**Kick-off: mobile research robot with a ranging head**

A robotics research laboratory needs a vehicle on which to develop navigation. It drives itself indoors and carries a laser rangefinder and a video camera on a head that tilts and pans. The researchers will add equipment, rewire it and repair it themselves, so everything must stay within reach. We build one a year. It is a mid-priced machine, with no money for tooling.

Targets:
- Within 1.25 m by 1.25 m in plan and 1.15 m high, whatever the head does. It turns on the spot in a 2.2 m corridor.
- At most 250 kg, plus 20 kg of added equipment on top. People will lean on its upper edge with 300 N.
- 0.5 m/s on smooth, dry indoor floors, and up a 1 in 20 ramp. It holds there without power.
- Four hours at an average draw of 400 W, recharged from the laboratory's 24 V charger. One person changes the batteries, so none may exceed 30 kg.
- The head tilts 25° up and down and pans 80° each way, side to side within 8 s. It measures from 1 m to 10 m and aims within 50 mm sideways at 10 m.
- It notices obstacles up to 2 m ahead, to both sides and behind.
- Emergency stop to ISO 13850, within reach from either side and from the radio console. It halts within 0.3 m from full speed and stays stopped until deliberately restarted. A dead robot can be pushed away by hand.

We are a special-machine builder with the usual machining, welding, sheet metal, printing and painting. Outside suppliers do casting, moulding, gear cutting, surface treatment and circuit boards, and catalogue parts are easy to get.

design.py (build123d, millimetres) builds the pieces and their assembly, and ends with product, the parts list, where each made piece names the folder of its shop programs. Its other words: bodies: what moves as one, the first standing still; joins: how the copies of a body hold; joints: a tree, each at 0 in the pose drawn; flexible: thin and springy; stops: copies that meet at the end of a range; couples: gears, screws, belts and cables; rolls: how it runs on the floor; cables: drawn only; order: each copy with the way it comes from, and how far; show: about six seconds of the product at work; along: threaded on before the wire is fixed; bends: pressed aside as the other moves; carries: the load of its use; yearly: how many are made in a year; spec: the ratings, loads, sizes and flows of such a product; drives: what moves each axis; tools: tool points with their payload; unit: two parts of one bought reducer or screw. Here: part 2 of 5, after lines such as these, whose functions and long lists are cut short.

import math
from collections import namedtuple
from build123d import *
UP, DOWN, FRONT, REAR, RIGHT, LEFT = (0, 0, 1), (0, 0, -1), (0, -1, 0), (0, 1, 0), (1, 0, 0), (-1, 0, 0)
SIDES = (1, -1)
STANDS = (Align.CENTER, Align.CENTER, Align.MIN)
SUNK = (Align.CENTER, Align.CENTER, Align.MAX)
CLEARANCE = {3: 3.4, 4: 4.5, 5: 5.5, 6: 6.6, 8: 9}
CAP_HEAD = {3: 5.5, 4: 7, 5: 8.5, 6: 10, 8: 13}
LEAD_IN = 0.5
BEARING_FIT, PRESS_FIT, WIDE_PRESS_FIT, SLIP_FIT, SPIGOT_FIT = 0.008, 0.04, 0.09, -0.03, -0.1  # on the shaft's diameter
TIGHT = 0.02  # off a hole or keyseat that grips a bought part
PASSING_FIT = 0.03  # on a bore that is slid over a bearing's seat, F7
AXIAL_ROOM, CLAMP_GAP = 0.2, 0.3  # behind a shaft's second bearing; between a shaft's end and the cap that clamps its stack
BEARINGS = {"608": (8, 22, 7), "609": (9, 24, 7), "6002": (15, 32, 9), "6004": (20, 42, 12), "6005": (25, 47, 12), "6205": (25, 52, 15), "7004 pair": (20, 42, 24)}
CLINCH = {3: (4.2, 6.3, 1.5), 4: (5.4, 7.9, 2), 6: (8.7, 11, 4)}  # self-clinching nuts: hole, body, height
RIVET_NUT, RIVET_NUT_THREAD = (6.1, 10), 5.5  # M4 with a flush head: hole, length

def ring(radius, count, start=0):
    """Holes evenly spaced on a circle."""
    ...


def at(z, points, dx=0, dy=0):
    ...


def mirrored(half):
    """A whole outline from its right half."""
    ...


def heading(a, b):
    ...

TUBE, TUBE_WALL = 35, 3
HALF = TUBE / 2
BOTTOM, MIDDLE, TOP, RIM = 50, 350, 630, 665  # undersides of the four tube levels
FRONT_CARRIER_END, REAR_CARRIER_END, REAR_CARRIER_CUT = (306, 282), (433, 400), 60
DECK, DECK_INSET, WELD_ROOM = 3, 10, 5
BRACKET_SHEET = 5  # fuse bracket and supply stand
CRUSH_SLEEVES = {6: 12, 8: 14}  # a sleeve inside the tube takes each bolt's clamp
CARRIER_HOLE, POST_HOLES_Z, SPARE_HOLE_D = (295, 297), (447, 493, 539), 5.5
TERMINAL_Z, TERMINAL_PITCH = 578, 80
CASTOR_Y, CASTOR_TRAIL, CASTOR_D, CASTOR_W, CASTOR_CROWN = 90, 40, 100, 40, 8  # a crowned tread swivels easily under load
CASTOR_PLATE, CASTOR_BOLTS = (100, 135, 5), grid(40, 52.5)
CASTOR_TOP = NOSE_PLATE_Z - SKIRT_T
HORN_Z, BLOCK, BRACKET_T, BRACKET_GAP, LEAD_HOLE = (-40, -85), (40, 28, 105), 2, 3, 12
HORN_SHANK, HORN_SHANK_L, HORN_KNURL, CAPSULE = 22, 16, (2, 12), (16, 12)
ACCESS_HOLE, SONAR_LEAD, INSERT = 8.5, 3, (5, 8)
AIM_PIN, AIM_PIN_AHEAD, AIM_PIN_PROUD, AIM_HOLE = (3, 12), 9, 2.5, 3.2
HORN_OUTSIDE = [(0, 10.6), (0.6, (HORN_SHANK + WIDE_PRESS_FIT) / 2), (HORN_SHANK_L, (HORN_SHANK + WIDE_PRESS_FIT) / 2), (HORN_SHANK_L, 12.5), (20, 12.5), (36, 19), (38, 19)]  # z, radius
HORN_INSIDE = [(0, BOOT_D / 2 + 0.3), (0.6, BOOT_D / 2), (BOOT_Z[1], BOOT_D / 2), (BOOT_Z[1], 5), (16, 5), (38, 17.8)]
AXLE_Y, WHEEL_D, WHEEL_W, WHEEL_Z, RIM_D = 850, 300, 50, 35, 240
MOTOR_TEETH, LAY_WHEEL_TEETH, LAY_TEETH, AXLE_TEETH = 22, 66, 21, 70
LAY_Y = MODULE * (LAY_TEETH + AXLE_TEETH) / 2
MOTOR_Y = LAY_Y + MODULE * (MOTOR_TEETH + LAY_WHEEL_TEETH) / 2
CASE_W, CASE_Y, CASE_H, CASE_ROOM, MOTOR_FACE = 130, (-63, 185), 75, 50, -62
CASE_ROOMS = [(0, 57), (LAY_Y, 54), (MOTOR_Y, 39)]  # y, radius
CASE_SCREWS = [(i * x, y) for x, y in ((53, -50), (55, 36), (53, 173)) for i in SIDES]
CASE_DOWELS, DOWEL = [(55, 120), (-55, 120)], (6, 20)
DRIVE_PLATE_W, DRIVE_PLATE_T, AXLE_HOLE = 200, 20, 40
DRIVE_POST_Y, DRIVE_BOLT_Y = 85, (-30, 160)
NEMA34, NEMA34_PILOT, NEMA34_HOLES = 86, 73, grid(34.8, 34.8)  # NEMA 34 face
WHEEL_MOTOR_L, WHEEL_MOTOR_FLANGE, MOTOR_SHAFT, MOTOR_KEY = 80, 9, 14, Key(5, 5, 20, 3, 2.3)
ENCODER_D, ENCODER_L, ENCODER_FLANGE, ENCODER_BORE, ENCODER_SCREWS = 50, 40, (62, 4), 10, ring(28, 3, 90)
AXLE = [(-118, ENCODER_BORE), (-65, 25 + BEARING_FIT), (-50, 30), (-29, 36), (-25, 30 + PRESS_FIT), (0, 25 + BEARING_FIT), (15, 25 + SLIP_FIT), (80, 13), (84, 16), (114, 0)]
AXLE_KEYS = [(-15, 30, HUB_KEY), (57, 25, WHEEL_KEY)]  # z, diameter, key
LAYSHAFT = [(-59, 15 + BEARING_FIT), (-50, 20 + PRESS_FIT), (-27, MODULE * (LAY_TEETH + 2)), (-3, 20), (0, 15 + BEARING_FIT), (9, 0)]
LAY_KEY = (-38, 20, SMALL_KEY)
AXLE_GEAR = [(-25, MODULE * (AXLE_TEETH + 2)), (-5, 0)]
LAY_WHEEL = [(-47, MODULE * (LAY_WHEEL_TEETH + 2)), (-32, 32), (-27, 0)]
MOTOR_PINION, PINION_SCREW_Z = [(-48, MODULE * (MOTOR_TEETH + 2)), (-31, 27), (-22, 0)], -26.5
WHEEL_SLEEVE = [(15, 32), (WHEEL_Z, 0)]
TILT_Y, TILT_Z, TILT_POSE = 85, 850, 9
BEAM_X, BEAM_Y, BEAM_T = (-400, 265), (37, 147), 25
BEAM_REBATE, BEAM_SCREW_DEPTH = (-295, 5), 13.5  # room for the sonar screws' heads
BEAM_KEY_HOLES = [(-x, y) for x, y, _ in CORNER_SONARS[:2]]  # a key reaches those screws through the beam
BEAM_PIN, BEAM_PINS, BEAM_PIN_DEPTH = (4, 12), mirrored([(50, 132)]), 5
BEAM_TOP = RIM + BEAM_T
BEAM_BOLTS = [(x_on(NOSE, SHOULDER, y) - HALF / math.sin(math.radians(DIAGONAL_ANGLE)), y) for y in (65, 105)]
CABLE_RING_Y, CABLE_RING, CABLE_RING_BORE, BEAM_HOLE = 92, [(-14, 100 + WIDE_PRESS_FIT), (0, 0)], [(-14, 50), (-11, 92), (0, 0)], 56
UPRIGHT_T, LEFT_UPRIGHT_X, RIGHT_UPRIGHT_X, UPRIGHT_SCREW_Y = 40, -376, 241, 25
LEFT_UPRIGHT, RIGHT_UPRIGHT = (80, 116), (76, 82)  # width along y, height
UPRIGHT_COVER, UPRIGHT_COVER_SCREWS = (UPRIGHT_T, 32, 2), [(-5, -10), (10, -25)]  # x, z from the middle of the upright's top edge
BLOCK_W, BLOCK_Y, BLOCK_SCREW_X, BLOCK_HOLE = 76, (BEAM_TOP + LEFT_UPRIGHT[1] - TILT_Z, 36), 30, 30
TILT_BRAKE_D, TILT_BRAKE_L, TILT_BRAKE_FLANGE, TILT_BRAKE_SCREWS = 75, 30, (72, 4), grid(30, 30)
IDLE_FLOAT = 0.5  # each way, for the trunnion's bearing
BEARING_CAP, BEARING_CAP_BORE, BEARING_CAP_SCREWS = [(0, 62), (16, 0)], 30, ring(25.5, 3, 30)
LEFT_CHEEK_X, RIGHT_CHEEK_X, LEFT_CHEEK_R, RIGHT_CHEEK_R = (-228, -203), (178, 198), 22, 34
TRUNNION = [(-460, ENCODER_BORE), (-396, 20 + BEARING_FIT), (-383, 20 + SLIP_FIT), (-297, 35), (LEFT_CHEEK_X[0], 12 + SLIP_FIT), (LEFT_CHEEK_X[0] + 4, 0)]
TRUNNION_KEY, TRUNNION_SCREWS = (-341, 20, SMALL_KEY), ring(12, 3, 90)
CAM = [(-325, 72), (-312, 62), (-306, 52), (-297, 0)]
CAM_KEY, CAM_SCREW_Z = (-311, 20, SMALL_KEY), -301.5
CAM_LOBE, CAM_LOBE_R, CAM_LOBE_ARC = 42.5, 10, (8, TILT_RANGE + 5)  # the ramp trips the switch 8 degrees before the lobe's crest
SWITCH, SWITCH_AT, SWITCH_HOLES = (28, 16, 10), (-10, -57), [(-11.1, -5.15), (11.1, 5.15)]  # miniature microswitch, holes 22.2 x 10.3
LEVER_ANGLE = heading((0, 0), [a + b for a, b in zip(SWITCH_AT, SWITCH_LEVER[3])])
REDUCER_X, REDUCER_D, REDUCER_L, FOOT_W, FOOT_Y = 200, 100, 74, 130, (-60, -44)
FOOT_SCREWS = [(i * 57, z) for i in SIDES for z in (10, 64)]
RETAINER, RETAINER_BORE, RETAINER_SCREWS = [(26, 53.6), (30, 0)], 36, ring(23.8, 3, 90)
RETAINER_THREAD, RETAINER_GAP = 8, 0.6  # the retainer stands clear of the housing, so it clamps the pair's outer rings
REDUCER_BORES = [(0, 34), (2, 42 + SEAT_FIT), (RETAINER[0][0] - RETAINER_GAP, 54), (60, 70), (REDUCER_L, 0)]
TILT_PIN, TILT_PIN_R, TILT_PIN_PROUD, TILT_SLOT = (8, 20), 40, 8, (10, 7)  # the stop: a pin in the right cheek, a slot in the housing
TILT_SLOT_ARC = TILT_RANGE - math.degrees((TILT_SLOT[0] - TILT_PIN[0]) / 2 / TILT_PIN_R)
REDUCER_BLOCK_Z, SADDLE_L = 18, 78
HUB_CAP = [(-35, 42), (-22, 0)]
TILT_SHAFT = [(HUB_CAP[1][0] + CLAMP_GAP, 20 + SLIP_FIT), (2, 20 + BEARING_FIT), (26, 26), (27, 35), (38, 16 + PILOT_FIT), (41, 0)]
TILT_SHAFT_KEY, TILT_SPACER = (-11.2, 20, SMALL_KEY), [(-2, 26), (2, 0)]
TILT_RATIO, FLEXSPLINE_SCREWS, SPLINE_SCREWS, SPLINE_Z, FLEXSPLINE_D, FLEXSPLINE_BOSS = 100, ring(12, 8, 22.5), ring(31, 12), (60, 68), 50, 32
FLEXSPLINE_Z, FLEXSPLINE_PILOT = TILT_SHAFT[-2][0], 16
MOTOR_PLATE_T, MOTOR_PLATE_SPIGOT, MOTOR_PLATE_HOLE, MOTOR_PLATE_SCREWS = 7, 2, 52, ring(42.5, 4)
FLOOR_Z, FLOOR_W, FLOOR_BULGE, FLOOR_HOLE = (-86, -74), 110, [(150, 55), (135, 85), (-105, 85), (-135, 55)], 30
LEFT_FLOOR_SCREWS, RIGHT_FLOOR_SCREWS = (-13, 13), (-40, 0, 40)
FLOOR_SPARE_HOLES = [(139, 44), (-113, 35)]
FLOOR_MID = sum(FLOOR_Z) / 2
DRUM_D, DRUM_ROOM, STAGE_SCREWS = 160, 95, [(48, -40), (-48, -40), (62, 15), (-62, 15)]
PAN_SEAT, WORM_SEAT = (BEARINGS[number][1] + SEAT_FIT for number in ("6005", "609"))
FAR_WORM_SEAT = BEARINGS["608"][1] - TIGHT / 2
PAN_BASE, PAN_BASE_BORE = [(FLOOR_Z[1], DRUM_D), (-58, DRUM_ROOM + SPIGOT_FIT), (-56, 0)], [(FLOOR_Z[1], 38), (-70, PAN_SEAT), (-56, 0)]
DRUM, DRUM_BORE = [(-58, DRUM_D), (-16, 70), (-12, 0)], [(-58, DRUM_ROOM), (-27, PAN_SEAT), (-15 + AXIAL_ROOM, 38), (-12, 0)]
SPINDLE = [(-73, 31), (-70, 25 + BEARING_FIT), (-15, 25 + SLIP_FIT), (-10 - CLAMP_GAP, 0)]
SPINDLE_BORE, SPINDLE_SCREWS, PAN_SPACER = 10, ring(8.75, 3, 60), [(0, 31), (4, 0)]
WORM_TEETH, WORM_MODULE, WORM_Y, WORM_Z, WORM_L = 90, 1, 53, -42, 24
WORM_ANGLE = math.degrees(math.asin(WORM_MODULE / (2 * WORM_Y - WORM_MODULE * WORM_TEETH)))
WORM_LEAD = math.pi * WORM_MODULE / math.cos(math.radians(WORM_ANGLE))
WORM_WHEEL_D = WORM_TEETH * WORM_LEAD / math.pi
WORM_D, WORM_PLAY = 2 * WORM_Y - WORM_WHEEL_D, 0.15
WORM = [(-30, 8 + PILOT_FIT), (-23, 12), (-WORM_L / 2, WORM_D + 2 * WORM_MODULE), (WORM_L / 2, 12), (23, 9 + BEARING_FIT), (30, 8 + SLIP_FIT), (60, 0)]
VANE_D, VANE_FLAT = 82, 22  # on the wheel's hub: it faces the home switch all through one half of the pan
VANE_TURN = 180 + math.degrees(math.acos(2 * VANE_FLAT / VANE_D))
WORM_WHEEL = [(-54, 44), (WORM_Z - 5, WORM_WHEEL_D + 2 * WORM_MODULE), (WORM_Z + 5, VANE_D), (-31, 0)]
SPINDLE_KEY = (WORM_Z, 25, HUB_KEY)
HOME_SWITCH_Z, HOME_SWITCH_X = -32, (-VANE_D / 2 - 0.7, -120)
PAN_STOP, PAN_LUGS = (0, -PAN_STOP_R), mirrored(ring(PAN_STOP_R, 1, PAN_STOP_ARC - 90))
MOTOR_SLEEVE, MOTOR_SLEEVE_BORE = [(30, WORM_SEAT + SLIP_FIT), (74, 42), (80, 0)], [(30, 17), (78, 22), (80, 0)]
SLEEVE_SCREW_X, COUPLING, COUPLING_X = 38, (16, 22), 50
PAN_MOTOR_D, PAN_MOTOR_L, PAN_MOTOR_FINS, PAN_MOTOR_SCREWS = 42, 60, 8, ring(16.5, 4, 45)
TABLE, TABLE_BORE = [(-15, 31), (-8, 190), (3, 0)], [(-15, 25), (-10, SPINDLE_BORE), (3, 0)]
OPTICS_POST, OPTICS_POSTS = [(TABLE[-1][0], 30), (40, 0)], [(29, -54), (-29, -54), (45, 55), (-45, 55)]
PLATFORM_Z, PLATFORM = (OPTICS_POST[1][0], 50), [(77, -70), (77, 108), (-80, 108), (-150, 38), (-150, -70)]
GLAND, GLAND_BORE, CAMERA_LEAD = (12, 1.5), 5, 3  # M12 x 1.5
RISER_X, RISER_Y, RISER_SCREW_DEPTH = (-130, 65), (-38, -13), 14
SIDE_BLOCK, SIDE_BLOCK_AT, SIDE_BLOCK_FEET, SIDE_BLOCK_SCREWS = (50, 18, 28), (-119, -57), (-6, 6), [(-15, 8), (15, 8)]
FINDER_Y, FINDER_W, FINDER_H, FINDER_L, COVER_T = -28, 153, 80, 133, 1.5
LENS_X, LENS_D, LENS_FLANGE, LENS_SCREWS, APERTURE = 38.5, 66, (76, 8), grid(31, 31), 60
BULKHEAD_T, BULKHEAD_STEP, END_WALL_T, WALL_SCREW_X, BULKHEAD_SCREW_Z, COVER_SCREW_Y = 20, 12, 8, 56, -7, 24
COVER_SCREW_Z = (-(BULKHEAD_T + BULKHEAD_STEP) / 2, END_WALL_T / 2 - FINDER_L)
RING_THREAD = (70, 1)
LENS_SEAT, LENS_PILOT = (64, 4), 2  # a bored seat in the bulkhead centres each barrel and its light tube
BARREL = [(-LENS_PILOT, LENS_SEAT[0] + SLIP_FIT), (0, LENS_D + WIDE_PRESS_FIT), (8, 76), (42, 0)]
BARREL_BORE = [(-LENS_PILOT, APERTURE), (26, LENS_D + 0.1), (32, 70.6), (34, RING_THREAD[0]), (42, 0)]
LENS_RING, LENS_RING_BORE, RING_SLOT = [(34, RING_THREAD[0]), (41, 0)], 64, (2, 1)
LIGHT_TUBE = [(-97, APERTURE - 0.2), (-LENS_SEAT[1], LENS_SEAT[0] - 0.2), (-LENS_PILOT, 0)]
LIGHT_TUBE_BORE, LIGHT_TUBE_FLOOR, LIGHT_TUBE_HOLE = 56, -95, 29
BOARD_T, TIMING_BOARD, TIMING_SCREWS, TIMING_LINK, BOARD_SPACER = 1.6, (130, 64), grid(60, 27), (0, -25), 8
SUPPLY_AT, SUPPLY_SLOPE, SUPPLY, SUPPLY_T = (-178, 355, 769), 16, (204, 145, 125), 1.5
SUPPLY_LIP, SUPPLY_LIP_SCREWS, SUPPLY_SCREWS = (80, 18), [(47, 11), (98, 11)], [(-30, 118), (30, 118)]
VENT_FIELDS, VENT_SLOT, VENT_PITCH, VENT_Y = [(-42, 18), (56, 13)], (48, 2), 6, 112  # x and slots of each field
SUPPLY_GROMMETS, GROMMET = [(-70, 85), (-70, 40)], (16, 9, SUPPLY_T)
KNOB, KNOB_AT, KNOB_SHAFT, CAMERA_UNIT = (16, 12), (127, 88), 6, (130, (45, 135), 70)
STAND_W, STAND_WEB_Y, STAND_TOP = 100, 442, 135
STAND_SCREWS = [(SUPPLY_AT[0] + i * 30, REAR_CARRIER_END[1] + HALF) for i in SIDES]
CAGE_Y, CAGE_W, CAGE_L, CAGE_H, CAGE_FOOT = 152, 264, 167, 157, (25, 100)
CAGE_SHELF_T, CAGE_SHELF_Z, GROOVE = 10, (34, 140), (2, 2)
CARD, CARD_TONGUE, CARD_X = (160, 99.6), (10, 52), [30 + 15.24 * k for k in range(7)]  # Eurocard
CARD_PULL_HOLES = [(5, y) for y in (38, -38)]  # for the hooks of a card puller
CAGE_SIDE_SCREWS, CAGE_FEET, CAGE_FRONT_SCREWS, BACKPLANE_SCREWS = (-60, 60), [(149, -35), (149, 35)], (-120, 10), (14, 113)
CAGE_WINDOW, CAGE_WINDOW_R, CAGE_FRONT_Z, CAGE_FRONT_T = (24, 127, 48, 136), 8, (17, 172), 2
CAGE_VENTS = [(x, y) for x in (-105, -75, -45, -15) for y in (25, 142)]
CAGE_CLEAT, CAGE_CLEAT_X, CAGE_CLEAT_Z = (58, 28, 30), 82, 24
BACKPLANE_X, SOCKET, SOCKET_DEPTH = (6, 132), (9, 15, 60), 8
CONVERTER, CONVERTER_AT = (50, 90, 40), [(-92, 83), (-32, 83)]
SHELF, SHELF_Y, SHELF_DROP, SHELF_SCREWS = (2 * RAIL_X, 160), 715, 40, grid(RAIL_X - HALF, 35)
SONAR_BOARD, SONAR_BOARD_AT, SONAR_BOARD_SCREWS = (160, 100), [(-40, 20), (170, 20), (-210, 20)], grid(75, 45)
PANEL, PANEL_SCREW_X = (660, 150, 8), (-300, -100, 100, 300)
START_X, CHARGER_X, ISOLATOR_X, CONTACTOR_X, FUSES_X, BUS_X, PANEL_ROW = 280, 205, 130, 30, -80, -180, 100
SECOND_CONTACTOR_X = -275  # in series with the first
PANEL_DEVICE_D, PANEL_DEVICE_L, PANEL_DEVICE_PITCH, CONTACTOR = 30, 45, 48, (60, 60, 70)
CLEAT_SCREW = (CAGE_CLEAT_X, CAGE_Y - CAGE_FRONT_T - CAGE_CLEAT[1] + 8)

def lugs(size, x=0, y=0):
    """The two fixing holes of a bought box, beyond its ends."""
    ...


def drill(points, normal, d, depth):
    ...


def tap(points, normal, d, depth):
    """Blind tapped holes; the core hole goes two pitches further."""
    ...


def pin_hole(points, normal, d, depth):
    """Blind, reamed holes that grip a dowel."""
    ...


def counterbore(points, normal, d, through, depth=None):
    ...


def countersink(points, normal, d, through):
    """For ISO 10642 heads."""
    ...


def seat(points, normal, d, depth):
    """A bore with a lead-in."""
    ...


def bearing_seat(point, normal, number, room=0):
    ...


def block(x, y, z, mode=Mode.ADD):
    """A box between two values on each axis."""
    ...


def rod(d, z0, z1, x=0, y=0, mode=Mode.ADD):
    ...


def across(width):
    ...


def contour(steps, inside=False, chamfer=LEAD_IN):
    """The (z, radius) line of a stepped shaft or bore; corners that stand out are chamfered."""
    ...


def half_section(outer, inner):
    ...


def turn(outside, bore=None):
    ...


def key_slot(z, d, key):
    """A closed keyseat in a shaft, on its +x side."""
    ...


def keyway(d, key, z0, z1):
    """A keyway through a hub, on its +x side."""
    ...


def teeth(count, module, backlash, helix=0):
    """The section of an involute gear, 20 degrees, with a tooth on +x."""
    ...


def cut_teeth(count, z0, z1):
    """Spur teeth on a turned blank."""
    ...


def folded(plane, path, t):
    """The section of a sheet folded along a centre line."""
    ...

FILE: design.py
# ---------------------------------------------------------------- Sonar
def make_horn():
    """Its shank is knurled, and pressed into the block."""
    with BuildPart() as part:
        revolve(half_section(HORN_OUTSIDE, HORN_INSIDE), Axis.Z)
    return part.part


def make_horn_block():
    width, depth, height = BLOCK
    with BuildPart() as part:
        block(across(width), across(depth), (-BRACKET_T, -BRACKET_T - height))
        seat([(0, -depth / 2, z) for z in HORN_Z], FRONT, HORN_SHANK, depth)
        drill([(0, 0, -BRACKET_T)], UP, INSERT[0], INSERT[1] + 3)
        pin_hole([(0, -AIM_PIN_AHEAD, -BRACKET_T)], UP, AIM_PIN[0], AIM_PIN[1] - AIM_PIN_PROUD - BRACKET_T)
        drill([(0, 0, -BRACKET_T - height)], DOWN, 4, HORN_Z[1] + BRACKET_T + height)
    return part.part


def make_horn_bracket():
    t, (width, depth, height) = BRACKET_T, BLOCK
    back, low = depth / 2 + BRACKET_GAP + t / 2, -height - 1.5 * t
    with BuildPart() as part:
        extrude(folded(Plane.YZ, [(-depth / 2, -t / 2), (back, -t / 2), (back, low), (-depth / 2, low)], t), width / 2, both=True)
        drill([(0, 0, 0)], UP, CLEARANCE[4], height + 2 * t)
        drill([(0, -AIM_PIN_AHEAD, 0)], UP, AIM_HOLE, t)
        drill([(0, back + t / 2, z) for z in HORN_Z], REAR, LEAD_HOLE, t)
    return part.part


# ---------------------------------------------------------------- Wheel drive
def make_gear_case():
    with BuildPart() as part:
        with BuildSketch():
            with Locations((0, sum(CASE_Y) / 2)):
                RectangleRounded(CASE_W, CASE_Y[1] - CASE_Y[0], 10)
        extrude(amount=-CASE_H)
        for y, radius in CASE_ROOMS:
            drill([(0, y, 0)], UP, 2 * radius, CASE_ROOM)
        bearing_seat((0, 0, -CASE_ROOM), UP, "6205")
        bearing_seat((0, LAY_Y, -CASE_ROOM), UP, "6002")
        drill([(0, LAY_Y, -CASE_ROOM)], UP, 24, BEARINGS["6002"][2] + 1)
        drill([(0, 0, 0)], UP, AXLE_HOLE, CASE_H)
        block(across(CASE_W), (MOTOR_Y - NEMA34 / 2 - 2, CASE_Y[1]), (-CASE_H, MOTOR_FACE), Mode.SUBTRACT)
        seat([(0, MOTOR_Y, MOTOR_FACE)], DOWN, NEMA34_PILOT, -MOTOR_FACE - CASE_ROOM)
        tap(at(0, CASE_SCREWS), UP, 6, 17)
        pin_hole(at(0, CASE_DOWELS), UP, DOWEL[0], DOWEL[1] / 2)
        tap(at(MOTOR_FACE, NEMA34_HOLES[::2], dy=MOTOR_Y), DOWN, 5, 9)
        drill(at(MOTOR_FACE, NEMA34_HOLES[1::2], dy=MOTOR_Y), DOWN, 5, -MOTOR_FACE - CASE_ROOM)
        tap(at(-CASE_H, ENCODER_SCREWS), DOWN, 3, 6)
    return part.part


def make_drive_plate():
    t = DRIVE_PLATE_T
    with BuildPart() as part:
        with BuildSketch():
            with Locations((0, sum(CASE_Y) / 2)):
                RectangleRounded(DRIVE_PLATE_W, CASE_Y[1] - CASE_Y[0], 10)
        extrude(amount=t)
        bearing_seat((0, 0, 0), DOWN, "6205", AXIAL_ROOM)
        bearing_seat((0, LAY_Y, 0), DOWN, "6002", AXIAL_ROOM)
        drill([(0, LAY_Y, 0)], DOWN, 24, BEARINGS["6002"][2] + 1)
        drill([(0, 0, t)], UP, AXLE_HOLE, t)
        drill(at(t, CASE_SCREWS), UP, CLEARANCE[6], t)
        drill(at(t, CASE_DOWELS), UP, DOWEL[0] + TIGHT, t)
        drill([(i * DRIVE_POST_Y, y, t) for i in SIDES for y in DRIVE_BOLT_Y], UP, CLEARANCE[8], t)
    return part.part


def make_axle():
    with BuildPart() as part:
        turn(AXLE)
        for key in AXLE_KEYS:
            key_slot(*key)
    return part.part


def make_layshaft():
    with BuildPart() as part:
        turn(LAYSHAFT)
        cut_teeth(LAY_TEETH, LAYSHAFT[2][0], LAYSHAFT[3][0])
        key_slot(*LAY_KEY)
    return part.part


def make_axle_gear():
    with BuildPart() as part:
        turn(AXLE_GEAR, AXLE_KEYS[0][1])
        cut_teeth(AXLE_TEETH, AXLE_GEAR[0][0], AXLE_GEAR[1][0])
        keyway(*AXLE_KEYS[0][1:], AXLE_GEAR[0][0], AXLE_GEAR[-1][0])
    return part.part


def make_lay_wheel():
    with BuildPart() as part:
        turn(LAY_WHEEL, LAY_KEY[1])
        cut_teeth(LAY_WHEEL_TEETH, LAY_WHEEL[0][0], LAY_WHEEL[1][0])
        keyway(*LAY_KEY[1:], LAY_WHEEL[0][0], LAY_WHEEL[-1][0])
    return part.part


def make_motor_pinion():
    hub = MOTOR_PINION[1][1]
    with BuildPart() as part:
        turn(MOTOR_PINION, MOTOR_SHAFT)
        cut_teeth(MOTOR_TEETH, MOTOR_PINION[0][0], MOTOR_PINION[1][0])
        keyway(MOTOR_SHAFT, MOTOR_KEY, MOTOR_PINION[0][0], MOTOR_PINION[-1][0])
        drill([(-hub / 2, 0, PINION_SCREW_Z)], LEFT, 4, hub / 2)
    return part.part


def make_wheel_sleeve():
    with BuildPart() as part:
        turn(WHEEL_SLEEVE, AXLE_KEYS[1][1])
    return part.part


# ---------------------------------------------------------------- Head supports and tilt drive
def make_head_beam():
    with BuildPart() as part:
        block(BEAM_X, BEAM_Y, (0, BEAM_T))
        seat([(0, CABLE_RING_Y, BEAM_T)], UP, CABLE_RING[0][1] - WIDE_PRESS_FIT, -CABLE_RING[0][0])
        drill([(0, CABLE_RING_Y, BEAM_T)], UP, BEAM_HOLE, BEAM_T)
        counterbore(at(BEAM_T, mirrored(BEAM_BOLTS)), UP, 8, BEAM_T)
        block((BEAM_X[0], BEAM_REBATE[0]), BEAM_Y, (0, BEAM_REBATE[1]), Mode.SUBTRACT)
        drill(at(BEAM_T, BEAM_KEY_HOLES), UP, CLEARANCE[4], BEAM_T)
        pin_hole(at(BEAM_T, BEAM_PINS), UP, BEAM_PIN[0], BEAM_PIN_DEPTH)
        counterbore([(x, TILT_Y + i * UPRIGHT_SCREW_Y, 0) for x in (LEFT_UPRIGHT_X, RIGHT_UPRIGHT_X) for i in SIDES], DOWN, 8, BEAM_T, BEAM_SCREW_DEPTH)
    return part.part


def make_cable_ring():
    with BuildPart() as part:
        turn(CABLE_RING, CABLE_RING_BORE)
    return part.part


def make_left_upright():
    width, height = LEFT_UPRIGHT
    with BuildPart() as part:
        Box(UPRIGHT_T, width, height, align=STANDS)
        tap([(0, i * UPRIGHT_SCREW_Y, 0) for i in SIDES], DOWN, 8, 16)
        tap([(0, i * BLOCK_SCREW_X, height) for i in SIDES], UP, 6, 15)
        tap([(UPRIGHT_T / 2, SWITCH_AT[0] + x, TILT_Z - BEAM_TOP + SWITCH_AT[1] + y) for x, y in SWITCH_HOLES], RIGHT, 3, 9)
        tap([(x, -width / 2, height + z) for x, z in UPRIGHT_COVER_SCREWS], FRONT, 3, 5)
    return part.part


def make_upright_cover():
    width, height, t = UPRIGHT_COVER
    with BuildPart() as part:
        block(across(width), (-height, 0), (0, t))
        drill(at(t, UPRIGHT_COVER_SCREWS), UP, CLEARANCE[3], t)
    return part.part


def make_right_upright():
    width, height = RIGHT_UPRIGHT
    with BuildPart() as part:
        Box(UPRIGHT_T, width, height, align=STANDS)
        tap([(0, i * UPRIGHT_SCREW_Y, 0) for i in SIDES], DOWN, 8, 16)
        tap([(0, i * UPRIGHT_SCREW_Y, height) for i in SIDES], UP, 8, 18)
    return part.part


SADDLE_T = TILT_Z + FOOT_Y[0] - BEAM_TOP - RIGHT_UPRIGHT[1]


def make_saddle():
    with BuildPart() as part:
        block((REDUCER_X, REDUCER_X + SADDLE_L), across(FOOT_W), (0, SADDLE_T))
        counterbore([(RIGHT_UPRIGHT_X, i * UPRIGHT_SCREW_Y, SADDLE_T) for i in SIDES], UP, 8, SADDLE_T)
        drill([(REDUCER_X + z, x, SADDLE_T) for x, z in FOOT_SCREWS], UP, 6, SADDLE_T)
    return part.part


def make_bearing_block():
    with BuildPart() as part:
        block(across(BLOCK_W), BLOCK_Y, (0, UPRIGHT_T))
        bearing_seat((0, 0, 0), DOWN, "6004", 2 * IDLE_FLOAT)
        drill([(0, 0, 0)], DOWN, BLOCK_HOLE, UPRIGHT_T)
        tap([(-x, y, 0) for x, y in BEARING_CAP_SCREWS], DOWN, 4, 10)
        tap(at(UPRIGHT_T, TILT_BRAKE_SCREWS), UP, 4, 8)
        counterbore([(i * BLOCK_SCREW_X, BLOCK_Y[1], UPRIGHT_T / 2) for i in SIDES], REAR, 6, BLOCK_Y[1] - BLOCK_Y[0], 12)
    return part.part


def make_bearing_cap():
    top = BEARING_CAP[-1][0]
    with BuildPart() as part:
        turn(BEARING_CAP, BEARING_CAP_BORE)
        counterbore(at(top, BEARING_CAP_SCREWS), UP, 4, top)
        tap(at(top, ENCODER_SCREWS), UP, 3, 6)
    return part.part


def make_trunnion():
    with BuildPart() as part:
        turn(TRUNNION)
        key_slot(*TRUNNION_KEY)
        key_slot(*CAM_KEY)
        tap(at(LEFT_CHEEK_X[0], TRUNNION_SCREWS), UP, 5, 12)
    return part.part


def make_tilt_cam():
    """Its lobe lifts the switch's lever by 5.5 from level to the nose-down stop, so the switch tells which way home lies."""
    (start, disc), (shoulder, _), (_, hub), (end, _) = CAM
    with BuildPart() as part:
        with BuildSketch(Plane.XY.offset(start)) as outline:
            Circle(disc / 2)
            SlotArc(Edge.make_circle(CAM_LOBE - CAM_LOBE_R, Plane.XY, LEVER_ANGLE - CAM_LOBE_ARC[1], LEVER_ANGLE - CAM_LOBE_ARC[0]), 2 * CAM_LOBE_R)
            fillet([v for v in outline.vertices() if v.Y < -1 and abs(math.hypot(v.X, v.Y) - disc / 2) < 0.01], 6)
        extrude(amount=shoulder - start)
        for (z0, d), (z1, _) in zip(CAM[1:], CAM[2:]):
            rod(d, z0, z1)
        seat([(0, 0, end)], UP, CAM_KEY[1] + PASSING_FIT, end - start)
        keyway(*CAM_KEY[1:], start, end)
        drill([(0, hub / 2, CAM_SCREW_Z)], REAR, 5, hub / 2)
    return part.part


def make_left_cheek():
    outer, inner = LEFT_CHEEK_X
    with BuildPart() as part:
        with BuildSketch(Plane.XY.offset(outer)):
            Circle(LEFT_CHEEK_R)
            Rectangle(2 * LEFT_CHEEK_R, -FLOOR_Z[0], align=(Align.CENTER, Align.MAX))
        extrude(amount=inner - outer)
        seat([(0, 0, outer)], DOWN, TRUNNION[4][1] - SLIP_FIT, 5)
        counterbore(at(inner, TRUNNION_SCREWS), UP, 5, inner - outer)
        counterbore([(x, FLOOR_MID, outer) for x in LEFT_FLOOR_SCREWS], DOWN, 5, inner - outer)
    return part.part


def make_right_cheek():
    inner, outer = RIGHT_CHEEK_X
    corner = (FLOOR_W / 2, FLOOR_Z[1])
    (tangent,) = ring(RIGHT_CHEEK_R, 1, heading((0, 0), corner) + math.degrees(math.acos(RIGHT_CHEEK_R / math.hypot(*corner))))
    with BuildPart() as part:
        with BuildSketch(Plane.XY.offset(inner)):
            Circle(RIGHT_CHEEK_R)
            Polygon(*mirrored([(corner[0], FLOOR_Z[0]), corner, tangent]), align=None)
        extrude(amount=outer - inner)
        seat([(0, 0, outer)], UP, TILT_SHAFT_KEY[1], outer - inner)
        keyway(*TILT_SHAFT_KEY[1:], inner, outer)
        pin_hole([(0, -TILT_PIN_R, outer)], UP, TILT_PIN[0], TILT_PIN[1] - TILT_PIN_PROUD)
        counterbore([(x, FLOOR_MID, outer) for x in RIGHT_FLOOR_SCREWS], UP, 5, outer - inner)
    return part.part


def make_cradle_floor():
    left, right, y = LEFT_CHEEK_X[1], RIGHT_CHEEK_X[0], FLOOR_W / 2
    with BuildPart() as part:
        with BuildSketch(Plane.XY.offset(FLOOR_Z[0])) as plan:
            Polygon((left, -y), (right, -y), (right, y), *FLOOR_BULGE, (left, y), align=None)
            fillet([v for v in plan.vertices() if left < v.X < right], 12)
        extrude(amount=FLOOR_Z[1] - FLOOR_Z[0])
        drill([(0, 0, FLOOR_Z[1])], UP, FLOOR_HOLE, FLOOR_Z[1] - FLOOR_Z[0])
        counterbore(at(FLOOR_Z[0], STAGE_SCREWS), DOWN, 5, FLOOR_Z[1] - FLOOR_Z[0])
        drill(at(FLOOR_Z[1], FLOOR_SPARE_HOLES), UP, SPARE_HOLE_D, FLOOR_Z[1] - FLOOR_Z[0])
        tap([(left, y, FLOOR_MID) for y in LEFT_FLOOR_SCREWS], LEFT, 5, 12)
        tap([(right, y, FLOOR_MID) for y in RIGHT_FLOOR_SCREWS], RIGHT, 5, 12)
    return part.part


def make_reducer_housing():
    with BuildPart() as part:
        with BuildSketch() as profile:
            Circle(REDUCER_D / 2)
            Polygon(*mirrored([(FOOT_W / 2, FOOT_Y[0]), (FOOT_W / 2, FOOT_Y[1]), (40, FOOT_Y[1]), (40, 0)]), align=None)
            fillet([v for v in profile.vertices() if abs(v.X) < REDUCER_D / 2 and v.Y < 0], 8.5)
        extrude(amount=REDUCER_L)
        drill([(0, 0, 0)], DOWN, REDUCER_BORES[0][1], REDUCER_L)
        for (z0, d), (z1, _) in zip(REDUCER_BORES[1:], REDUCER_BORES[2:]):
            seat([(0, 0, z1)], UP, d, z1 - z0)
        drill(at(0, RETAINER_SCREWS), DOWN, 3, REDUCER_BORES[2][0])
        drill(at(0, RETAINER_SCREWS), DOWN, CLEARANCE[3], REDUCER_BORES[2][0] - RETAINER_THREAD)
        with BuildSketch():
            SlotArc(Edge.make_circle(TILT_PIN_R, Plane.XY, 270 - TILT_SLOT_ARC, 270 + TILT_SLOT_ARC), TILT_SLOT[0])
        extrude(amount=TILT_SLOT[1], mode=Mode.SUBTRACT)
        tap(at(SPLINE_Z[0], SPLINE_SCREWS), UP, 3, 9)
        tap(at(REDUCER_L, MOTOR_PLATE_SCREWS), UP, 4, 11)
        drill([(x, FOOT_Y[0], z) for x, z in FOOT_SCREWS], FRONT, CLEARANCE[6], FOOT_Y[1] - FOOT_Y[0])
        tap([(0, REDUCER_D / 2, REDUCER_BLOCK_Z)], REAR, 3, 8)
    return part.part


def make_retainer():
    with BuildPart() as part:
        turn(RETAINER, RETAINER_BORE)
        drill(at(RETAINER[-1][0], RETAINER_SCREWS), UP, CLEARANCE[3], RETAINER[-1][0] - RETAINER[0][0])
    return part.part


def make_tilt_shaft():
    with BuildPart() as part:
        turn(TILT_SHAFT)
        key_slot(*TILT_SHAFT_KEY)
        tap([(0, 0, TILT_SHAFT[0][0])], DOWN, 6, 14)
        tap(at(FLEXSPLINE_Z, FLEXSPLINE_SCREWS), UP, 5, 8.5)
    return part.part


def make_tilt_spacer():
    with BuildPart() as part:
        turn(TILT_SPACER, TILT_SHAFT_KEY[1] + 0.1)
    return part.part


def make_hub_cap():
    with BuildPart() as part:
        turn(HUB_CAP)
        counterbore([(0, 0, HUB_CAP[0][0])], DOWN, 6, HUB_CAP[1][0] - HUB_CAP[0][0])
    return part.part


def make_motor_plate():
    t = MOTOR_PLATE_T
    with BuildPart() as part:
        with BuildSketch() as outline:
            RectangleRounded(NEMA34, NEMA34, 8)
            Circle(REDUCER_D / 2)
            fillet([v for v in outline.vertices() if abs(math.hypot(v.X, v.Y) - REDUCER_D / 2) < 0.01 and abs(v.Y) > 1], 6)
        extrude(amount=t)
        rod(REDUCER_BORES[3][1] + SLIP_FIT, -MOTOR_PLATE_SPIGOT, 0)
        seat([(0, 0, t)], UP, NEMA34_PILOT, 2)
        drill([(0, 0, t)], UP, MOTOR_PLATE_HOLE, t + MOTOR_PLATE_SPIGOT)
        countersink(at(t, MOTOR_PLATE_SCREWS), UP, 4, t)
        drill(at(t, NEMA34_HOLES), UP, 5, t)
    return part.part


# ---------------------------------------------------------------- Pan stage
def make_pan_base():
    with BuildPart() as part:
        turn(PAN_BASE, PAN_BASE_BORE)
        drill(at(PAN_BASE[1][0], STAGE_SCREWS), UP, CLEARANCE[5], PAN_BASE[1][0] - PAN_BASE[0][0])
    return part.part


def make_drum():
    radius = DRUM_D / 2
    with BuildPart() as part:
        turn(DRUM, DRUM_BORE)
        tap(at(DRUM[0][0], STAGE_SCREWS), DOWN, 5, 14)
        drill([(radius, WORM_Y, WORM_Z)], RIGHT, WORM_SEAT, radius - WORM[1][0])
        drill([(radius, WORM_Y, WORM_Z)], RIGHT, FAR_WORM_SEAT, radius - WORM[0][0])
        drill([(radius, WORM_Y, WORM_Z)], RIGHT, 16, radius - WORM[0][0] + 1)
        drill([(SLEEVE_SCREW_X, WORM_Y, DRUM[1][0])], UP, 5, DRUM[1][0] - WORM_Z)
        tap(at(DRUM[1][0], PAN_LUGS), UP, 5, 14)
        drill([(-radius, 0, HOME_SWITCH_Z)], LEFT, 8, radius - DRUM_ROOM / 2 + 1)
    return part.part


def make_spindle():
    with BuildPart() as part:
        turn(SPINDLE, SPINDLE_BORE)
        key_slot(*SPINDLE_KEY)
        drill(at(SPINDLE[-1][0], SPINDLE_SCREWS), UP, CLEARANCE[4], SPINDLE[-1][0] - SPINDLE[0][0])
    return part.part


def make_pan_spacer():
    with BuildPart() as part:
        turn(PAN_SPACER, SPINDLE_KEY[1] + 0.1)
    return part.part


def make_worm_wheel():
    z0, z1 = WORM_WHEEL[1][0], WORM_WHEEL[2][0]
    twist = math.degrees((z1 - z0) * math.tan(math.radians(WORM_ANGLE)) / (WORM_WHEEL_D / 2))
    section = Pos(0, 0, z0) * Rot(0, 0, -twist / 2) * teeth(WORM_TEETH, WORM_MODULE, 0, WORM_ANGLE)
    with BuildPart() as part:
        add(Solid.extrude_linear_with_rotation(section, (0, 0, z0), (0, 0, z1 - z0), twist))
        turn([WORM_WHEEL[0], (z1, 0)])
        with BuildSketch(Plane.XY.offset(z1)):
            Circle(VANE_D / 2)
            with PolarLocations(VANE_FLAT + VANE_D / 2, 1, VANE_TURN):
                Rectangle(VANE_D, VANE_D, mode=Mode.SUBTRACT)
        extrude(amount=WORM_WHEEL[-1][0] - z1)
        seat([(0, 0, WORM_WHEEL[0][0])], DOWN, SPINDLE_KEY[1] + 0.04, WORM_WHEEL[-1][0] - WORM_WHEEL[0][0])
        keyway(*SPINDLE_KEY[1:], WORM_WHEEL[0][0], WORM_WHEEL[-1][0])
    return part.part


WORM_ROOT = WORM_D / 2 - 1.25 * WORM_MODULE
WORM_TOOL_TIP = WORM_LEAD / 2 + WORM_PLAY - 2.5 * WORM_MODULE * math.tan(math.radians(20))


def make_worm():
    """One start, right hand; a groove crosses +x at z = 0."""
    top = WORM_D / 2 + 1.2 * WORM_MODULE
    wide = WORM_TOOL_TIP + 2 * (top - WORM_ROOT) * math.tan(math.radians(20))
    with BuildSketch(Plane.XZ) as gap:
        Polygon((WORM_ROOT, -WORM_TOOL_TIP / 2), (top, -wide / 2), (top, wide / 2), (WORM_ROOT, WORM_TOOL_TIP / 2), align=None)
    groove = sweep(gap.sketch, Edge.make_helix(WORM_LEAD, WORM_LEAD, WORM_D / 2), is_frenet=True)
    turns = math.ceil(WORM_L / 2 / WORM_LEAD) + 1
    with BuildPart() as part:
        turn(WORM)
        for k in range(-turns, turns):
            add(Pos(0, 0, k * WORM_LEAD) * groove, mode=Mode.SUBTRACT)
    return part.part


def make_motor_sleeve():
    with BuildPart() as part:
        turn(MOTOR_SLEEVE, MOTOR_SLEEVE_BORE)
        countersink(at(MOTOR_SLEEVE[1][0], PAN_MOTOR_SCREWS), DOWN, 3, MOTOR_SLEEVE[2][0] - MOTOR_SLEEVE[1][0])
        drill([(MOTOR_SLEEVE[0][1] / 2, 0, COUPLING_X + COUPLING[1] - 4)], RIGHT, 5.5, MOTOR_SLEEVE[0][1] / 2)  # for the coupling's key
    return part.part


def make_table():
    top = TABLE[-1][0]
    with BuildPart() as part:
        turn(TABLE, TABLE_BORE)
        drill(at(top, SPINDLE_SCREWS), UP, 4, top - TABLE_BORE[1][0])
        drill(at(top, [*OPTICS_POSTS, PAN_STOP]), UP, 5, top - TABLE[1][0])
    return part.part


# ---------------------------------------------------------------- Optics
BULKHEAD_FEET = [(i * WALL_SCREW_X, FINDER_Y - BULKHEAD_SCREW_Z) for i in SIDES]
END_WALL_FEET = [(i * WALL_SCREW_X, FINDER_Y - COVER_SCREW_Z[1]) for i in SIDES]
SIDE_BLOCK_HOLES = [(SIDE_BLOCK_AT[0] + x, SIDE_BLOCK_AT[1]) for x in SIDE_BLOCK_FEET]


def make_optics_post():
    with BuildPart() as part:
        turn(OPTICS_POST, CLEARANCE[5])
    return part.part

def make_platform():
    z0, z1 = PLATFORM_Z
    with BuildPart() as part:
        with BuildSketch(Plane.XY.offset(z0)):
            Polygon(*PLATFORM, align=None)
        extrude(amount=z1 - z0)
        counterbore(at(z1, OPTICS_POSTS), UP, 5, z1 - z0)
        drill(at(z1, BULKHEAD_FEET + END_WALL_FEET + SIDE_BLOCK_HOLES), UP, CLEARANCE[4], z1 - z0)
        drill([(0, 0, z1)], UP, GLAND[0], z1 - z0)
    return part.part


def make_riser():
    z0, z1 = TABLE[-1][0], PLATFORM_Z[0]
    with BuildPart() as part:
        block(RISER_X, RISER_Y, (z0, z1))
        counterbore(at(z0, BULKHEAD_FEET), DOWN, 4, z1 - z0, RISER_SCREW_DEPTH)
    return part.part


def make_side_block():
    with BuildPart() as part:
        Box(*SIDE_BLOCK, align=STANDS)
        chamfer(part.edges().filter_by(Axis.Y).group_by(Axis.Z)[-1], 2)
        tap([(x, 0, 0) for x in SIDE_BLOCK_FEET], DOWN, 4, 8)
        counterbore([(x, -SIDE_BLOCK[1] / 2, z) for x, z in SIDE_BLOCK_SCREWS], FRONT, 4, SIDE_BLOCK[1], 6)
    return part.part


def wall_section():
    """What the rangefinder's cover folds over."""
    with BuildSketch() as sketch:
        with Locations((0, -COVER_T / 2)):
            Rectangle(FINDER_W - 2 * COVER_T, FINDER_H - COVER_T)
        fillet(sketch.vertices().group_by(Axis.Y)[-1], 2 * COVER_T)
    return sketch.sketch


def wall_screws(foot_z, cover_z):
    tap([(i * WALL_SCREW_X, -FINDER_H / 2, foot_z) for i in SIDES], FRONT, 4, 9)
    for i in SIDES:
        tap([(i * (FINDER_W / 2 - COVER_T), COVER_SCREW_Y, cover_z)], (i, 0, 0), 3, 6)


def make_bulkhead():
    with BuildPart() as part:
        block(across(FINDER_W), across(FINDER_H), (-BULKHEAD_STEP, 0))
        extrude(wall_section(), BULKHEAD_T, DOWN)
        for i in SIDES:
            drill([(i * LENS_X, 0, 0)], UP, APERTURE, BULKHEAD_T)
            seat([(i * LENS_X, 0, 0)], UP, *LENS_SEAT)
            tap(at(0, LENS_SCREWS, i * LENS_X), UP, 4, 8)
        wall_screws(BULKHEAD_SCREW_Z, COVER_SCREW_Z[0])
    return part.part


def make_end_wall():
    with BuildPart() as part:
        extrude(wall_section(), END_WALL_T, UP)
        drill(at(END_WALL_T, TIMING_SCREWS), UP, 3, END_WALL_T)
        wall_screws(END_WALL_T / 2, END_WALL_T / 2)
    return part.part


def make_finder_cover():
    x, y = (FINDER_W - COVER_T) / 2, (FINDER_H - COVER_T) / 2
    with BuildPart() as part:
        extrude(folded(Plane.XY.offset(-FINDER_L), mirrored([(x, -FINDER_H / 2), (x, y)]), COVER_T), FINDER_L - BULKHEAD_STEP, UP)
        drill([(FINDER_W / 2, COVER_SCREW_Y, z) for z in COVER_SCREW_Z], RIGHT, CLEARANCE[3], FINDER_W)
    return part.part


def make_light_tube():
    with BuildPart() as part:
        turn(LIGHT_TUBE)
        seat([(0, 0, -LENS_PILOT)], UP, LIGHT_TUBE_BORE, -LENS_PILOT - LIGHT_TUBE_FLOOR)
        drill([(0, 0, 0)], UP, LIGHT_TUBE_HOLE, -LIGHT_TUBE[0][0])
    return part.part


def make_lens_flange():
    side, t = LENS_FLANGE
    with BuildPart() as part:
        Box(side, side, t, align=STANDS)
        seat([(0, 0, t)], UP, LENS_D, t)
        counterbore(at(t, LENS_SCREWS), UP, 4, t, 4)
    return part.part


def make_lens_barrel():
    with BuildPart() as part:
        turn(BARREL, BARREL_BORE)
    return part.part


def make_lens_ring():
    with BuildPart() as part:
        turn(LENS_RING, LENS_RING_BORE)
        block(across(RING_THREAD[0]), across(RING_SLOT[0]), (LENS_RING[1][0] - RING_SLOT[1], LENS_RING[1][0]), Mode.SUBTRACT)  # for the spanner
    return part.part


SUPPLY_FRAME = Pos(*SUPPLY_AT) * Rot(SUPPLY_SLOPE, 0, 0)


def make_supply_chassis():
    t, (width, length, height), (lip, lip_h) = SUPPLY_T, SUPPLY, SUPPLY_LIP
    top, x = height - 2 * t, width / 2 - 1.5 * t
    with BuildPart() as part:
        extrude(folded(Plane.YZ, [(t / 2, top), (t / 2, t / 2), (length - t / 2, t / 2), (length - t / 2, top)], t), x - 1.5 * t, both=True)
        extrude(folded(Plane.XZ.offset(-length / 2), mirrored([(x, lip_h), (x, t / 2)]), t), lip / 2, both=True)
        drill([(width / 2, y, z) for y, z in SUPPLY_LIP_SCREWS], RIGHT, CLINCH[3][0], width)
        drill(at(t, SUPPLY_SCREWS), UP, CLEARANCE[4], t)
        drill([(x, 0, z) for x, z in SUPPLY_GROMMETS], FRONT, GROMMET[0], t)
    return part.part


def make_supply_cover():
    t, (width, length, height) = SUPPLY_T, SUPPLY
    with BuildPart() as part:
        extrude(folded(Plane.XZ, mirrored([((width - t) / 2, 0), ((width - t) / 2, height - t / 2)]), t), length, REAR)
        with BuildSketch(Plane.XY.offset(height)):
            for x, count in VENT_FIELDS:
                with Locations((x, VENT_Y)), GridLocations(VENT_PITCH, 0, count, 1):
                    SlotOverall(*VENT_SLOT, rotation=90)
        extrude(amount=-t, mode=Mode.SUBTRACT)
        drill([(width / 2, y, z) for y, z in SUPPLY_LIP_SCREWS], RIGHT, CLEARANCE[3], width)
        drill([(width / 2, *KNOB_AT)], RIGHT, KNOB_SHAFT + 1, t)
    return part.part


def make_supply_stand():
    """Drawn where it stands, on the rear carrier."""
    t, foot = BRACKET_SHEET, RIM + TUBE + BRACKET_SHEET / 2
    start, end = ((SUPPLY_FRAME * Pos(0, y, -t / 2)).position for y in (0, STAND_TOP))
    knee = start.Z + (STAND_WEB_Y - start.Y) * math.tan(math.radians(SUPPLY_SLOPE))
    with BuildPart() as part:
        path = [(REAR_CARRIER_END[1], foot), (STAND_WEB_Y, foot), (STAND_WEB_Y, knee), (end.Y, end.Z)]
        extrude(folded(Plane.YZ.offset(SUPPLY_AT[0]), path, t), STAND_W / 2, both=True)
        drill(at(foot + t / 2, STAND_SCREWS), UP, CLEARANCE[4], t)
        drill([(SUPPLY_FRAME * Pos(x, y)).position for x, y in SUPPLY_SCREWS], SUPPLY_FRAME.z_axis.direction, CLEARANCE[4], t)
    return part.part


# ---------------------------------------------------------------- Card cage: the origin is on the deck, under the shelves' front edge
CAGE_ROWS = [z + CAGE_SHELF_T / 2 for z in CAGE_SHELF_Z]
CARD_Z = sum(CAGE_ROWS) / 2
BACKPLANE = (BACKPLANE_X[1] - BACKPLANE_X[0], CAGE_ROWS[1] - CAGE_ROWS[0] + CAGE_SHELF_T)
BACKPLANE_HOLES = [(sum(BACKPLANE_X) / 2 - x, z - CARD_Z) for x in BACKPLANE_SCREWS for z in CAGE_ROWS]


def make_cage_shelf():
    """Grooved on both faces, so that it serves above and below the cards."""
    t = CAGE_SHELF_T
    with BuildPart() as part:
        block(across(CAGE_W), (0, CAGE_L), across(t))
        for x in CARD_X:
            for i in SIDES:
                block((x - GROOVE[0] / 2, x + GROOVE[0] / 2), (0, CAGE_L), (i * t / 2, i * (t / 2 - GROOVE[1])), Mode.SUBTRACT)
        drill(at(t / 2, CAGE_VENTS), UP, 18, t)
        drill(at(t / 2, [p for xy in CONVERTER_AT for p in lugs(CONVERTER, *xy)]), UP, 4, t)
        for i in SIDES:
            tap([(i * CAGE_W / 2, CAGE_L / 2 + y, 0) for y in CAGE_SIDE_SCREWS], (i, 0, 0), 4, 7)
        tap([(x, 0, 0) for x in CAGE_FRONT_SCREWS], FRONT, 4, 8)
        tap([(x, CAGE_L, 0) for x in BACKPLANE_SCREWS], REAR, 3, 8)
    return part.part


def make_cage_side():
    x = (CAGE_W + DECK) / 2
    with BuildPart() as part:
        extrude(folded(Plane.XZ, [(x, CAGE_H), (x, DECK / 2), (x + CAGE_FOOT[0], DECK / 2)], DECK), CAGE_FOOT[1] / 2, both=True)
        block((x - DECK / 2, x + DECK / 2), across(CAGE_L), (CAGE_FRONT_Z[0], CAGE_H))
        drill([(x + DECK / 2, y, z) for y in CAGE_SIDE_SCREWS for z in CAGE_ROWS], RIGHT, CLEARANCE[4], DECK)
        drill(at(DECK, CAGE_FEET), UP, CLEARANCE[4], DECK)
    return part.part


def make_cage_front():
    t, (x0, x1, z0, z1) = CAGE_FRONT_T, CAGE_WINDOW
    with BuildPart() as part:
        block(across(CAGE_W + 2 * DECK), CAGE_FRONT_Z, (0, t))
        with BuildSketch():
            with Locations(((x0 + x1) / 2, (z0 + z1) / 2)):
                RectangleRounded(x1 - x0, z1 - z0, CAGE_WINDOW_R)
        extrude(amount=t, mode=Mode.SUBTRACT)
        drill([(x, z, t) for x in CAGE_FRONT_SCREWS for z in CAGE_ROWS], UP, CLEARANCE[4], t)
        drill([(CAGE_CLEAT_X, CAGE_CLEAT_Z, t)], UP, CLINCH[4][0], t)
    return part.part


def make_cage_cleat():
    t, (width, foot, height) = CAGE_FRONT_T, CAGE_CLEAT
    with BuildPart() as part:
        extrude(folded(Plane.YZ, [(-foot, t / 2), (-t / 2, t / 2), (-t / 2, height)], t), width / 2, both=True)
        drill([(0, CLEAT_SCREW[1] - CAGE_Y + t, t)], UP, CLEARANCE[4], t)
        drill([(0, 0, CAGE_CLEAT_Z)], REAR, CLEARANCE[4], t)
    return part.part


CARD_OUTLINE = [(0, -CARD[1] / 2), (CARD[0] - CARD_TONGUE[0], -CARD[1] / 2), (CARD[0] - CARD_TONGUE[0], -CARD_TONGUE[1] / 2), (CARD[0], -CARD_TONGUE[1] / 2)]
CARD_OUTLINE += [(x, -y) for x, y in reversed(CARD_OUTLINE)]


def make_processor_card():
    with BuildPart() as part:
        with BuildSketch() as outline:
            Polygon(*CARD_OUTLINE, align=None)
            fillet(outline.vertices(), 1)
        extrude(amount=BOARD_T)
        drill(at(BOARD_T, CARD_PULL_HOLES), UP, 3.2, BOARD_T)
    return part.part


def make_axis_card():
    return make_processor_card()


def circuit_board(size, holes):
    with BuildPart() as part:
        Box(*size, BOARD_T, align=STANDS)
        drill(at(BOARD_T, holes), UP, 3.2, BOARD_T)
    return part.part


def make_backplane():
    return circuit_board(BACKPLANE, [(-x, y) for x, y in BACKPLANE_HOLES])


def make_sonar_board():
    return circuit_board(SONAR_BOARD, SONAR_BOARD_SCREWS)


def make_timing_board():
    return circuit_board(TIMING_BOARD, TIMING_SCREWS)


SHELF_STANDOFFS = [(bx + x, by + y) for bx, by in SONAR_BOARD_AT for x, y in SONAR_BOARD_SCREWS]


def make_board_shelf():
    with BuildPart() as part:
        with BuildSketch():
            RectangleRounded(*SHELF, 5)
        extrude(amount=DECK)
        drill(at(DECK, SHELF_SCREWS), UP, CLEARANCE[4], DECK)
        drill(at(DECK, SHELF_STANDOFFS), UP, 3, DECK)
    return part.part


PANEL_DEVICES = [(x, PANEL_ROW) for x in (START_X, ISOLATOR_X, CHARGER_X)]
PANEL_DEVICE_SCREWS = [(x + dx, y) for x, y in PANEL_DEVICES for dx in across(PANEL_DEVICE_PITCH)]
PANEL_INNER_SCREWS = [p for x in (CONTACTOR_X, SECOND_CONTACTOR_X) for p in lugs(CONTACTOR, x, PANEL_ROW)]
PANEL_INNER_SCREWS += [(x, PANEL_ROW + y) for x in (FUSES_X, BUS_X) for y in across(TERMINAL_PITCH)]


def make_power_panel():
    """Its z looks toward the nose."""
    width, height, t = PANEL
    with BuildPart() as part:
        block(across(width), (0, height), (-t, 0))
        drill([(x, HALF, 0) for x in PANEL_SCREW_X], UP, CLEARANCE[4], t)
        drill(at(0, PANEL_DEVICES), UP, PANEL_DEVICE_D + 0.5, t)
        drill(at(0, PANEL_DEVICE_SCREWS + PANEL_INNER_SCREWS), UP, 4, t)
    return part.part


# ---------------------------------------------------------------- Bought parts
CAP, BUTTON, SUNK_HEAD, HEX, GRUB = "ISO4762", "ISO7380", "ISO10642", "ISO4017", "ISO4026"
SCREW_NAMES = {CAP: "Cap screw", BUTTON: "Button screw", SUNK_HEAD: "Countersunk screw", HEX: "Bolt", GRUB: "Set screw"}
HEX_KEY, SPANNER = {3: 2.5, 4: 3, 5: 4, 6: 5, 8: 6}, {6: 10, 8: 13, 16: 24}
LOCK_NUTS, WASHERS = {6: (5.2, 7), 8: (6.8, 9.2), 16: (14.8, 19.6)}, {6: (6.4, 12, 1.6), 8: (8.4, 16, 1.6), 16: (17, 40, 6)}


def hexagon(flats, z0, z1, mode=Mode.ADD):
    with BuildSketch(Plane.XY.offset(z0)) as sketch:
        RegularPolygon(flats / 2, 6, major_radius=False)
    extrude(sketch.sketch, z1 - z0, mode=mode)


def make_screw(kind, d, length):
    with BuildPart() as part:
        rod(d, -length, 0)
        if kind == CAP:
            rod(CAP_HEAD[d], 0, d)
            hexagon(HEX_KEY[d], d / 2, d, Mode.SUBTRACT)
        elif kind == BUTTON:
            revolve(half_section([(0, 0.95 * d), (0.1 * d, 0.95 * d), (0.35 * d, 0.74 * d), (0.55 * d, 0.4 * d)], [(0, 0), (0.55 * d, 0)]), Axis.Z)
            hexagon(0.6 * d, 0.2 * d, 0.55 * d, Mode.SUBTRACT)
        elif kind == SUNK_HEAD:
            Cone(d / 2, 1.12 * d, 0.62 * d, align=SUNK)
            hexagon(0.6 * d, -0.4 * d, 0, Mode.SUBTRACT)
        elif kind == HEX:
            hexagon(SPANNER[d], 0, 0.66 * d)
        else:
            hexagon(d / 2, -0.45 * d, 0, Mode.SUBTRACT)
    return part.part


def make_lock_nut(d):
    with BuildPart() as part:
        hexagon(SPANNER[d], 0, LOCK_NUTS[d][0])
        rod(0.9 * SPANNER[d], *LOCK_NUTS[d])
        rod(d, 0, LOCK_NUTS[d][1], mode=Mode.SUBTRACT)
    return part.part


def make_nut(d, height):
    with BuildPart() as part:
        hexagon(SPANNER[d], 0, height)
        rod(d, 0, height, mode=Mode.SUBTRACT)
    return part.part


def make_clinch_nut(d):
    shank, body, height = CLINCH[d]
    with BuildPart() as part:
        rod(body, 0, height)
        rod(shank, -0.9, 0)
        rod(d, -0.9, height, mode=Mode.SUBTRACT)
    return part.part


def make_rivet_nut():
    outside, length = RIVET_NUT
    with BuildPart() as part:
        rod(outside, -length, 0)  # as set, it also bulges behind the tube's wall
        Cone(outside / 2, outside / 2 + LEAD_IN, LEAD_IN, align=SUNK)
        drill([(0, 0, 0)], UP, CLEARANCE[4], length - RIVET_NUT_THREAD)
        drill([(0, 0, 0)], UP, 4, length)
    return part.part


def make_crush_sleeve(d):
    return make_sleeve(d + 0.4, CRUSH_SLEEVES[d], TUBE - TUBE_WALL)


def make_sleeve(bore, outside, length):
    """A washer or a spacer."""
    with BuildPart() as part:
        rod(outside, 0, length)
        rod(bore, 0, length, mode=Mode.SUBTRACT)
    return part.part


def make_pin(d, z0, z1):
    with BuildPart() as part:
        turn([(z0, d), (z1, 0)])
    return part.part


def make_key(key):
    """It lies along z, with its underside on x = 0."""
    with BuildPart() as part:
        with BuildSketch(Plane.YZ):
            SlotOverall(key.length, key.width, rotation=90)
        extrude(amount=key.height)
    return part.part


def make_bearing_ring(number, inner):
    bore, outside, width = BEARINGS[number]
    land = bore + 0.32 * (outside - bore)
    low, high = (bore, land) if inner else (land + 0.5, outside)
    with BuildPart() as part:
        revolve(half_section(contour([(0, high), (width, 0)], chamfer=0.3), contour([(0, low), (width, 0)], True, 0.3)), Axis.Z)
    return part.part


def make_castor_plate():
    with BuildPart() as part:
        with BuildSketch(Plane.XY.offset(CASTOR_TOP)):
            RectangleRounded(*CASTOR_PLATE[:2], 8)
        extrude(amount=-CASTOR_PLATE[2])
        rod(84, 131, CASTOR_TOP)
        rod(20, 118, 131)
        rod(34, 114, 118)
        drill(at(CASTOR_TOP, CASTOR_BOLTS), UP, CLEARANCE[8], CASTOR_PLATE[2])
    return part.part


def make_castor_fork():
    with BuildPart() as part:
        with BuildSketch(Plane.YZ):
            Polygon((-36, 120), *[(y - CASTOR_TRAIL, z) for y, z in ((-14, 50), (-10, 37), (8, 37), (16, 46))], (28, 112), (28, 120), align=None)
        extrude(amount=CASTOR_W / 2 + 7, both=True)
        block(across(CASTOR_W + 4), across(2 * CASTOR_D), (0, 120), Mode.SUBTRACT)
        rod(94, 118.1, 130.9)
        rod(20.1, 118, 131, mode=Mode.SUBTRACT)
        with Locations(Plane((0, -CASTOR_TRAIL, CASTOR_D / 2), z_dir=RIGHT)):
            Cylinder(6, CASTOR_W + 22)
    return part.part


def make_castor_wheel():
    side, half = CASTOR_D / 2 - CASTOR_CROWN, CASTOR_W / 2
    with BuildPart() as part:
        with BuildSketch(Plane.XZ):
            with BuildLine():
                Polyline((side, -half), (0, -half), (0, half), (side, half))
                ThreePointArc((side, half), (CASTOR_D / 2, 0), (side, -half))
            make_face()
        revolve(axis=Axis.Z)
        rod(30, *across(CASTOR_W + 3.6))
        rod(12.1, *across(CASTOR_W + 4), mode=Mode.SUBTRACT)
    return part.part


def make_wheel_centre():
    z0, z1, mid = WHEEL_Z, WHEEL_Z + WHEEL_W, WHEEL_Z + WHEEL_W / 2
    with BuildPart() as part:
        rod(RIM_D, z0, z1)
        rod(RIM_D - 20, z0, z1, mode=Mode.SUBTRACT)
        rod(RIM_D, mid - 6, mid + 6)
        rod(60, z0, z1)
        drill(at(z1, ring(70, 5)), UP, 44, WHEEL_W)
        seat([(0, 0, z0)], DOWN, AXLE_KEYS[1][1], WHEEL_W)
        keyway(*AXLE_KEYS[1][1:], z0, z1)
    return part.part


def make_tyre():
    with BuildPart() as part:
        rod(WHEEL_D, WHEEL_Z, WHEEL_Z + WHEEL_W)
        fillet(part.edges().filter_by(GeomType.CIRCLE), 14)
        rod(RIM_D, WHEEL_Z, WHEEL_Z + WHEEL_W, mode=Mode.SUBTRACT)
    return part.part


def nema34_flange(t):
    """The motor's face is z = 0, and its shaft points to +z."""
    with BuildSketch() as sketch:
        RectangleRounded(NEMA34, NEMA34, 7)
    extrude(sketch.sketch, t, DOWN)
    rod(NEMA34_PILOT - 0.03, 0, 1.6)
    drill(at(0, NEMA34_HOLES), UP, CLEARANCE[5], t)
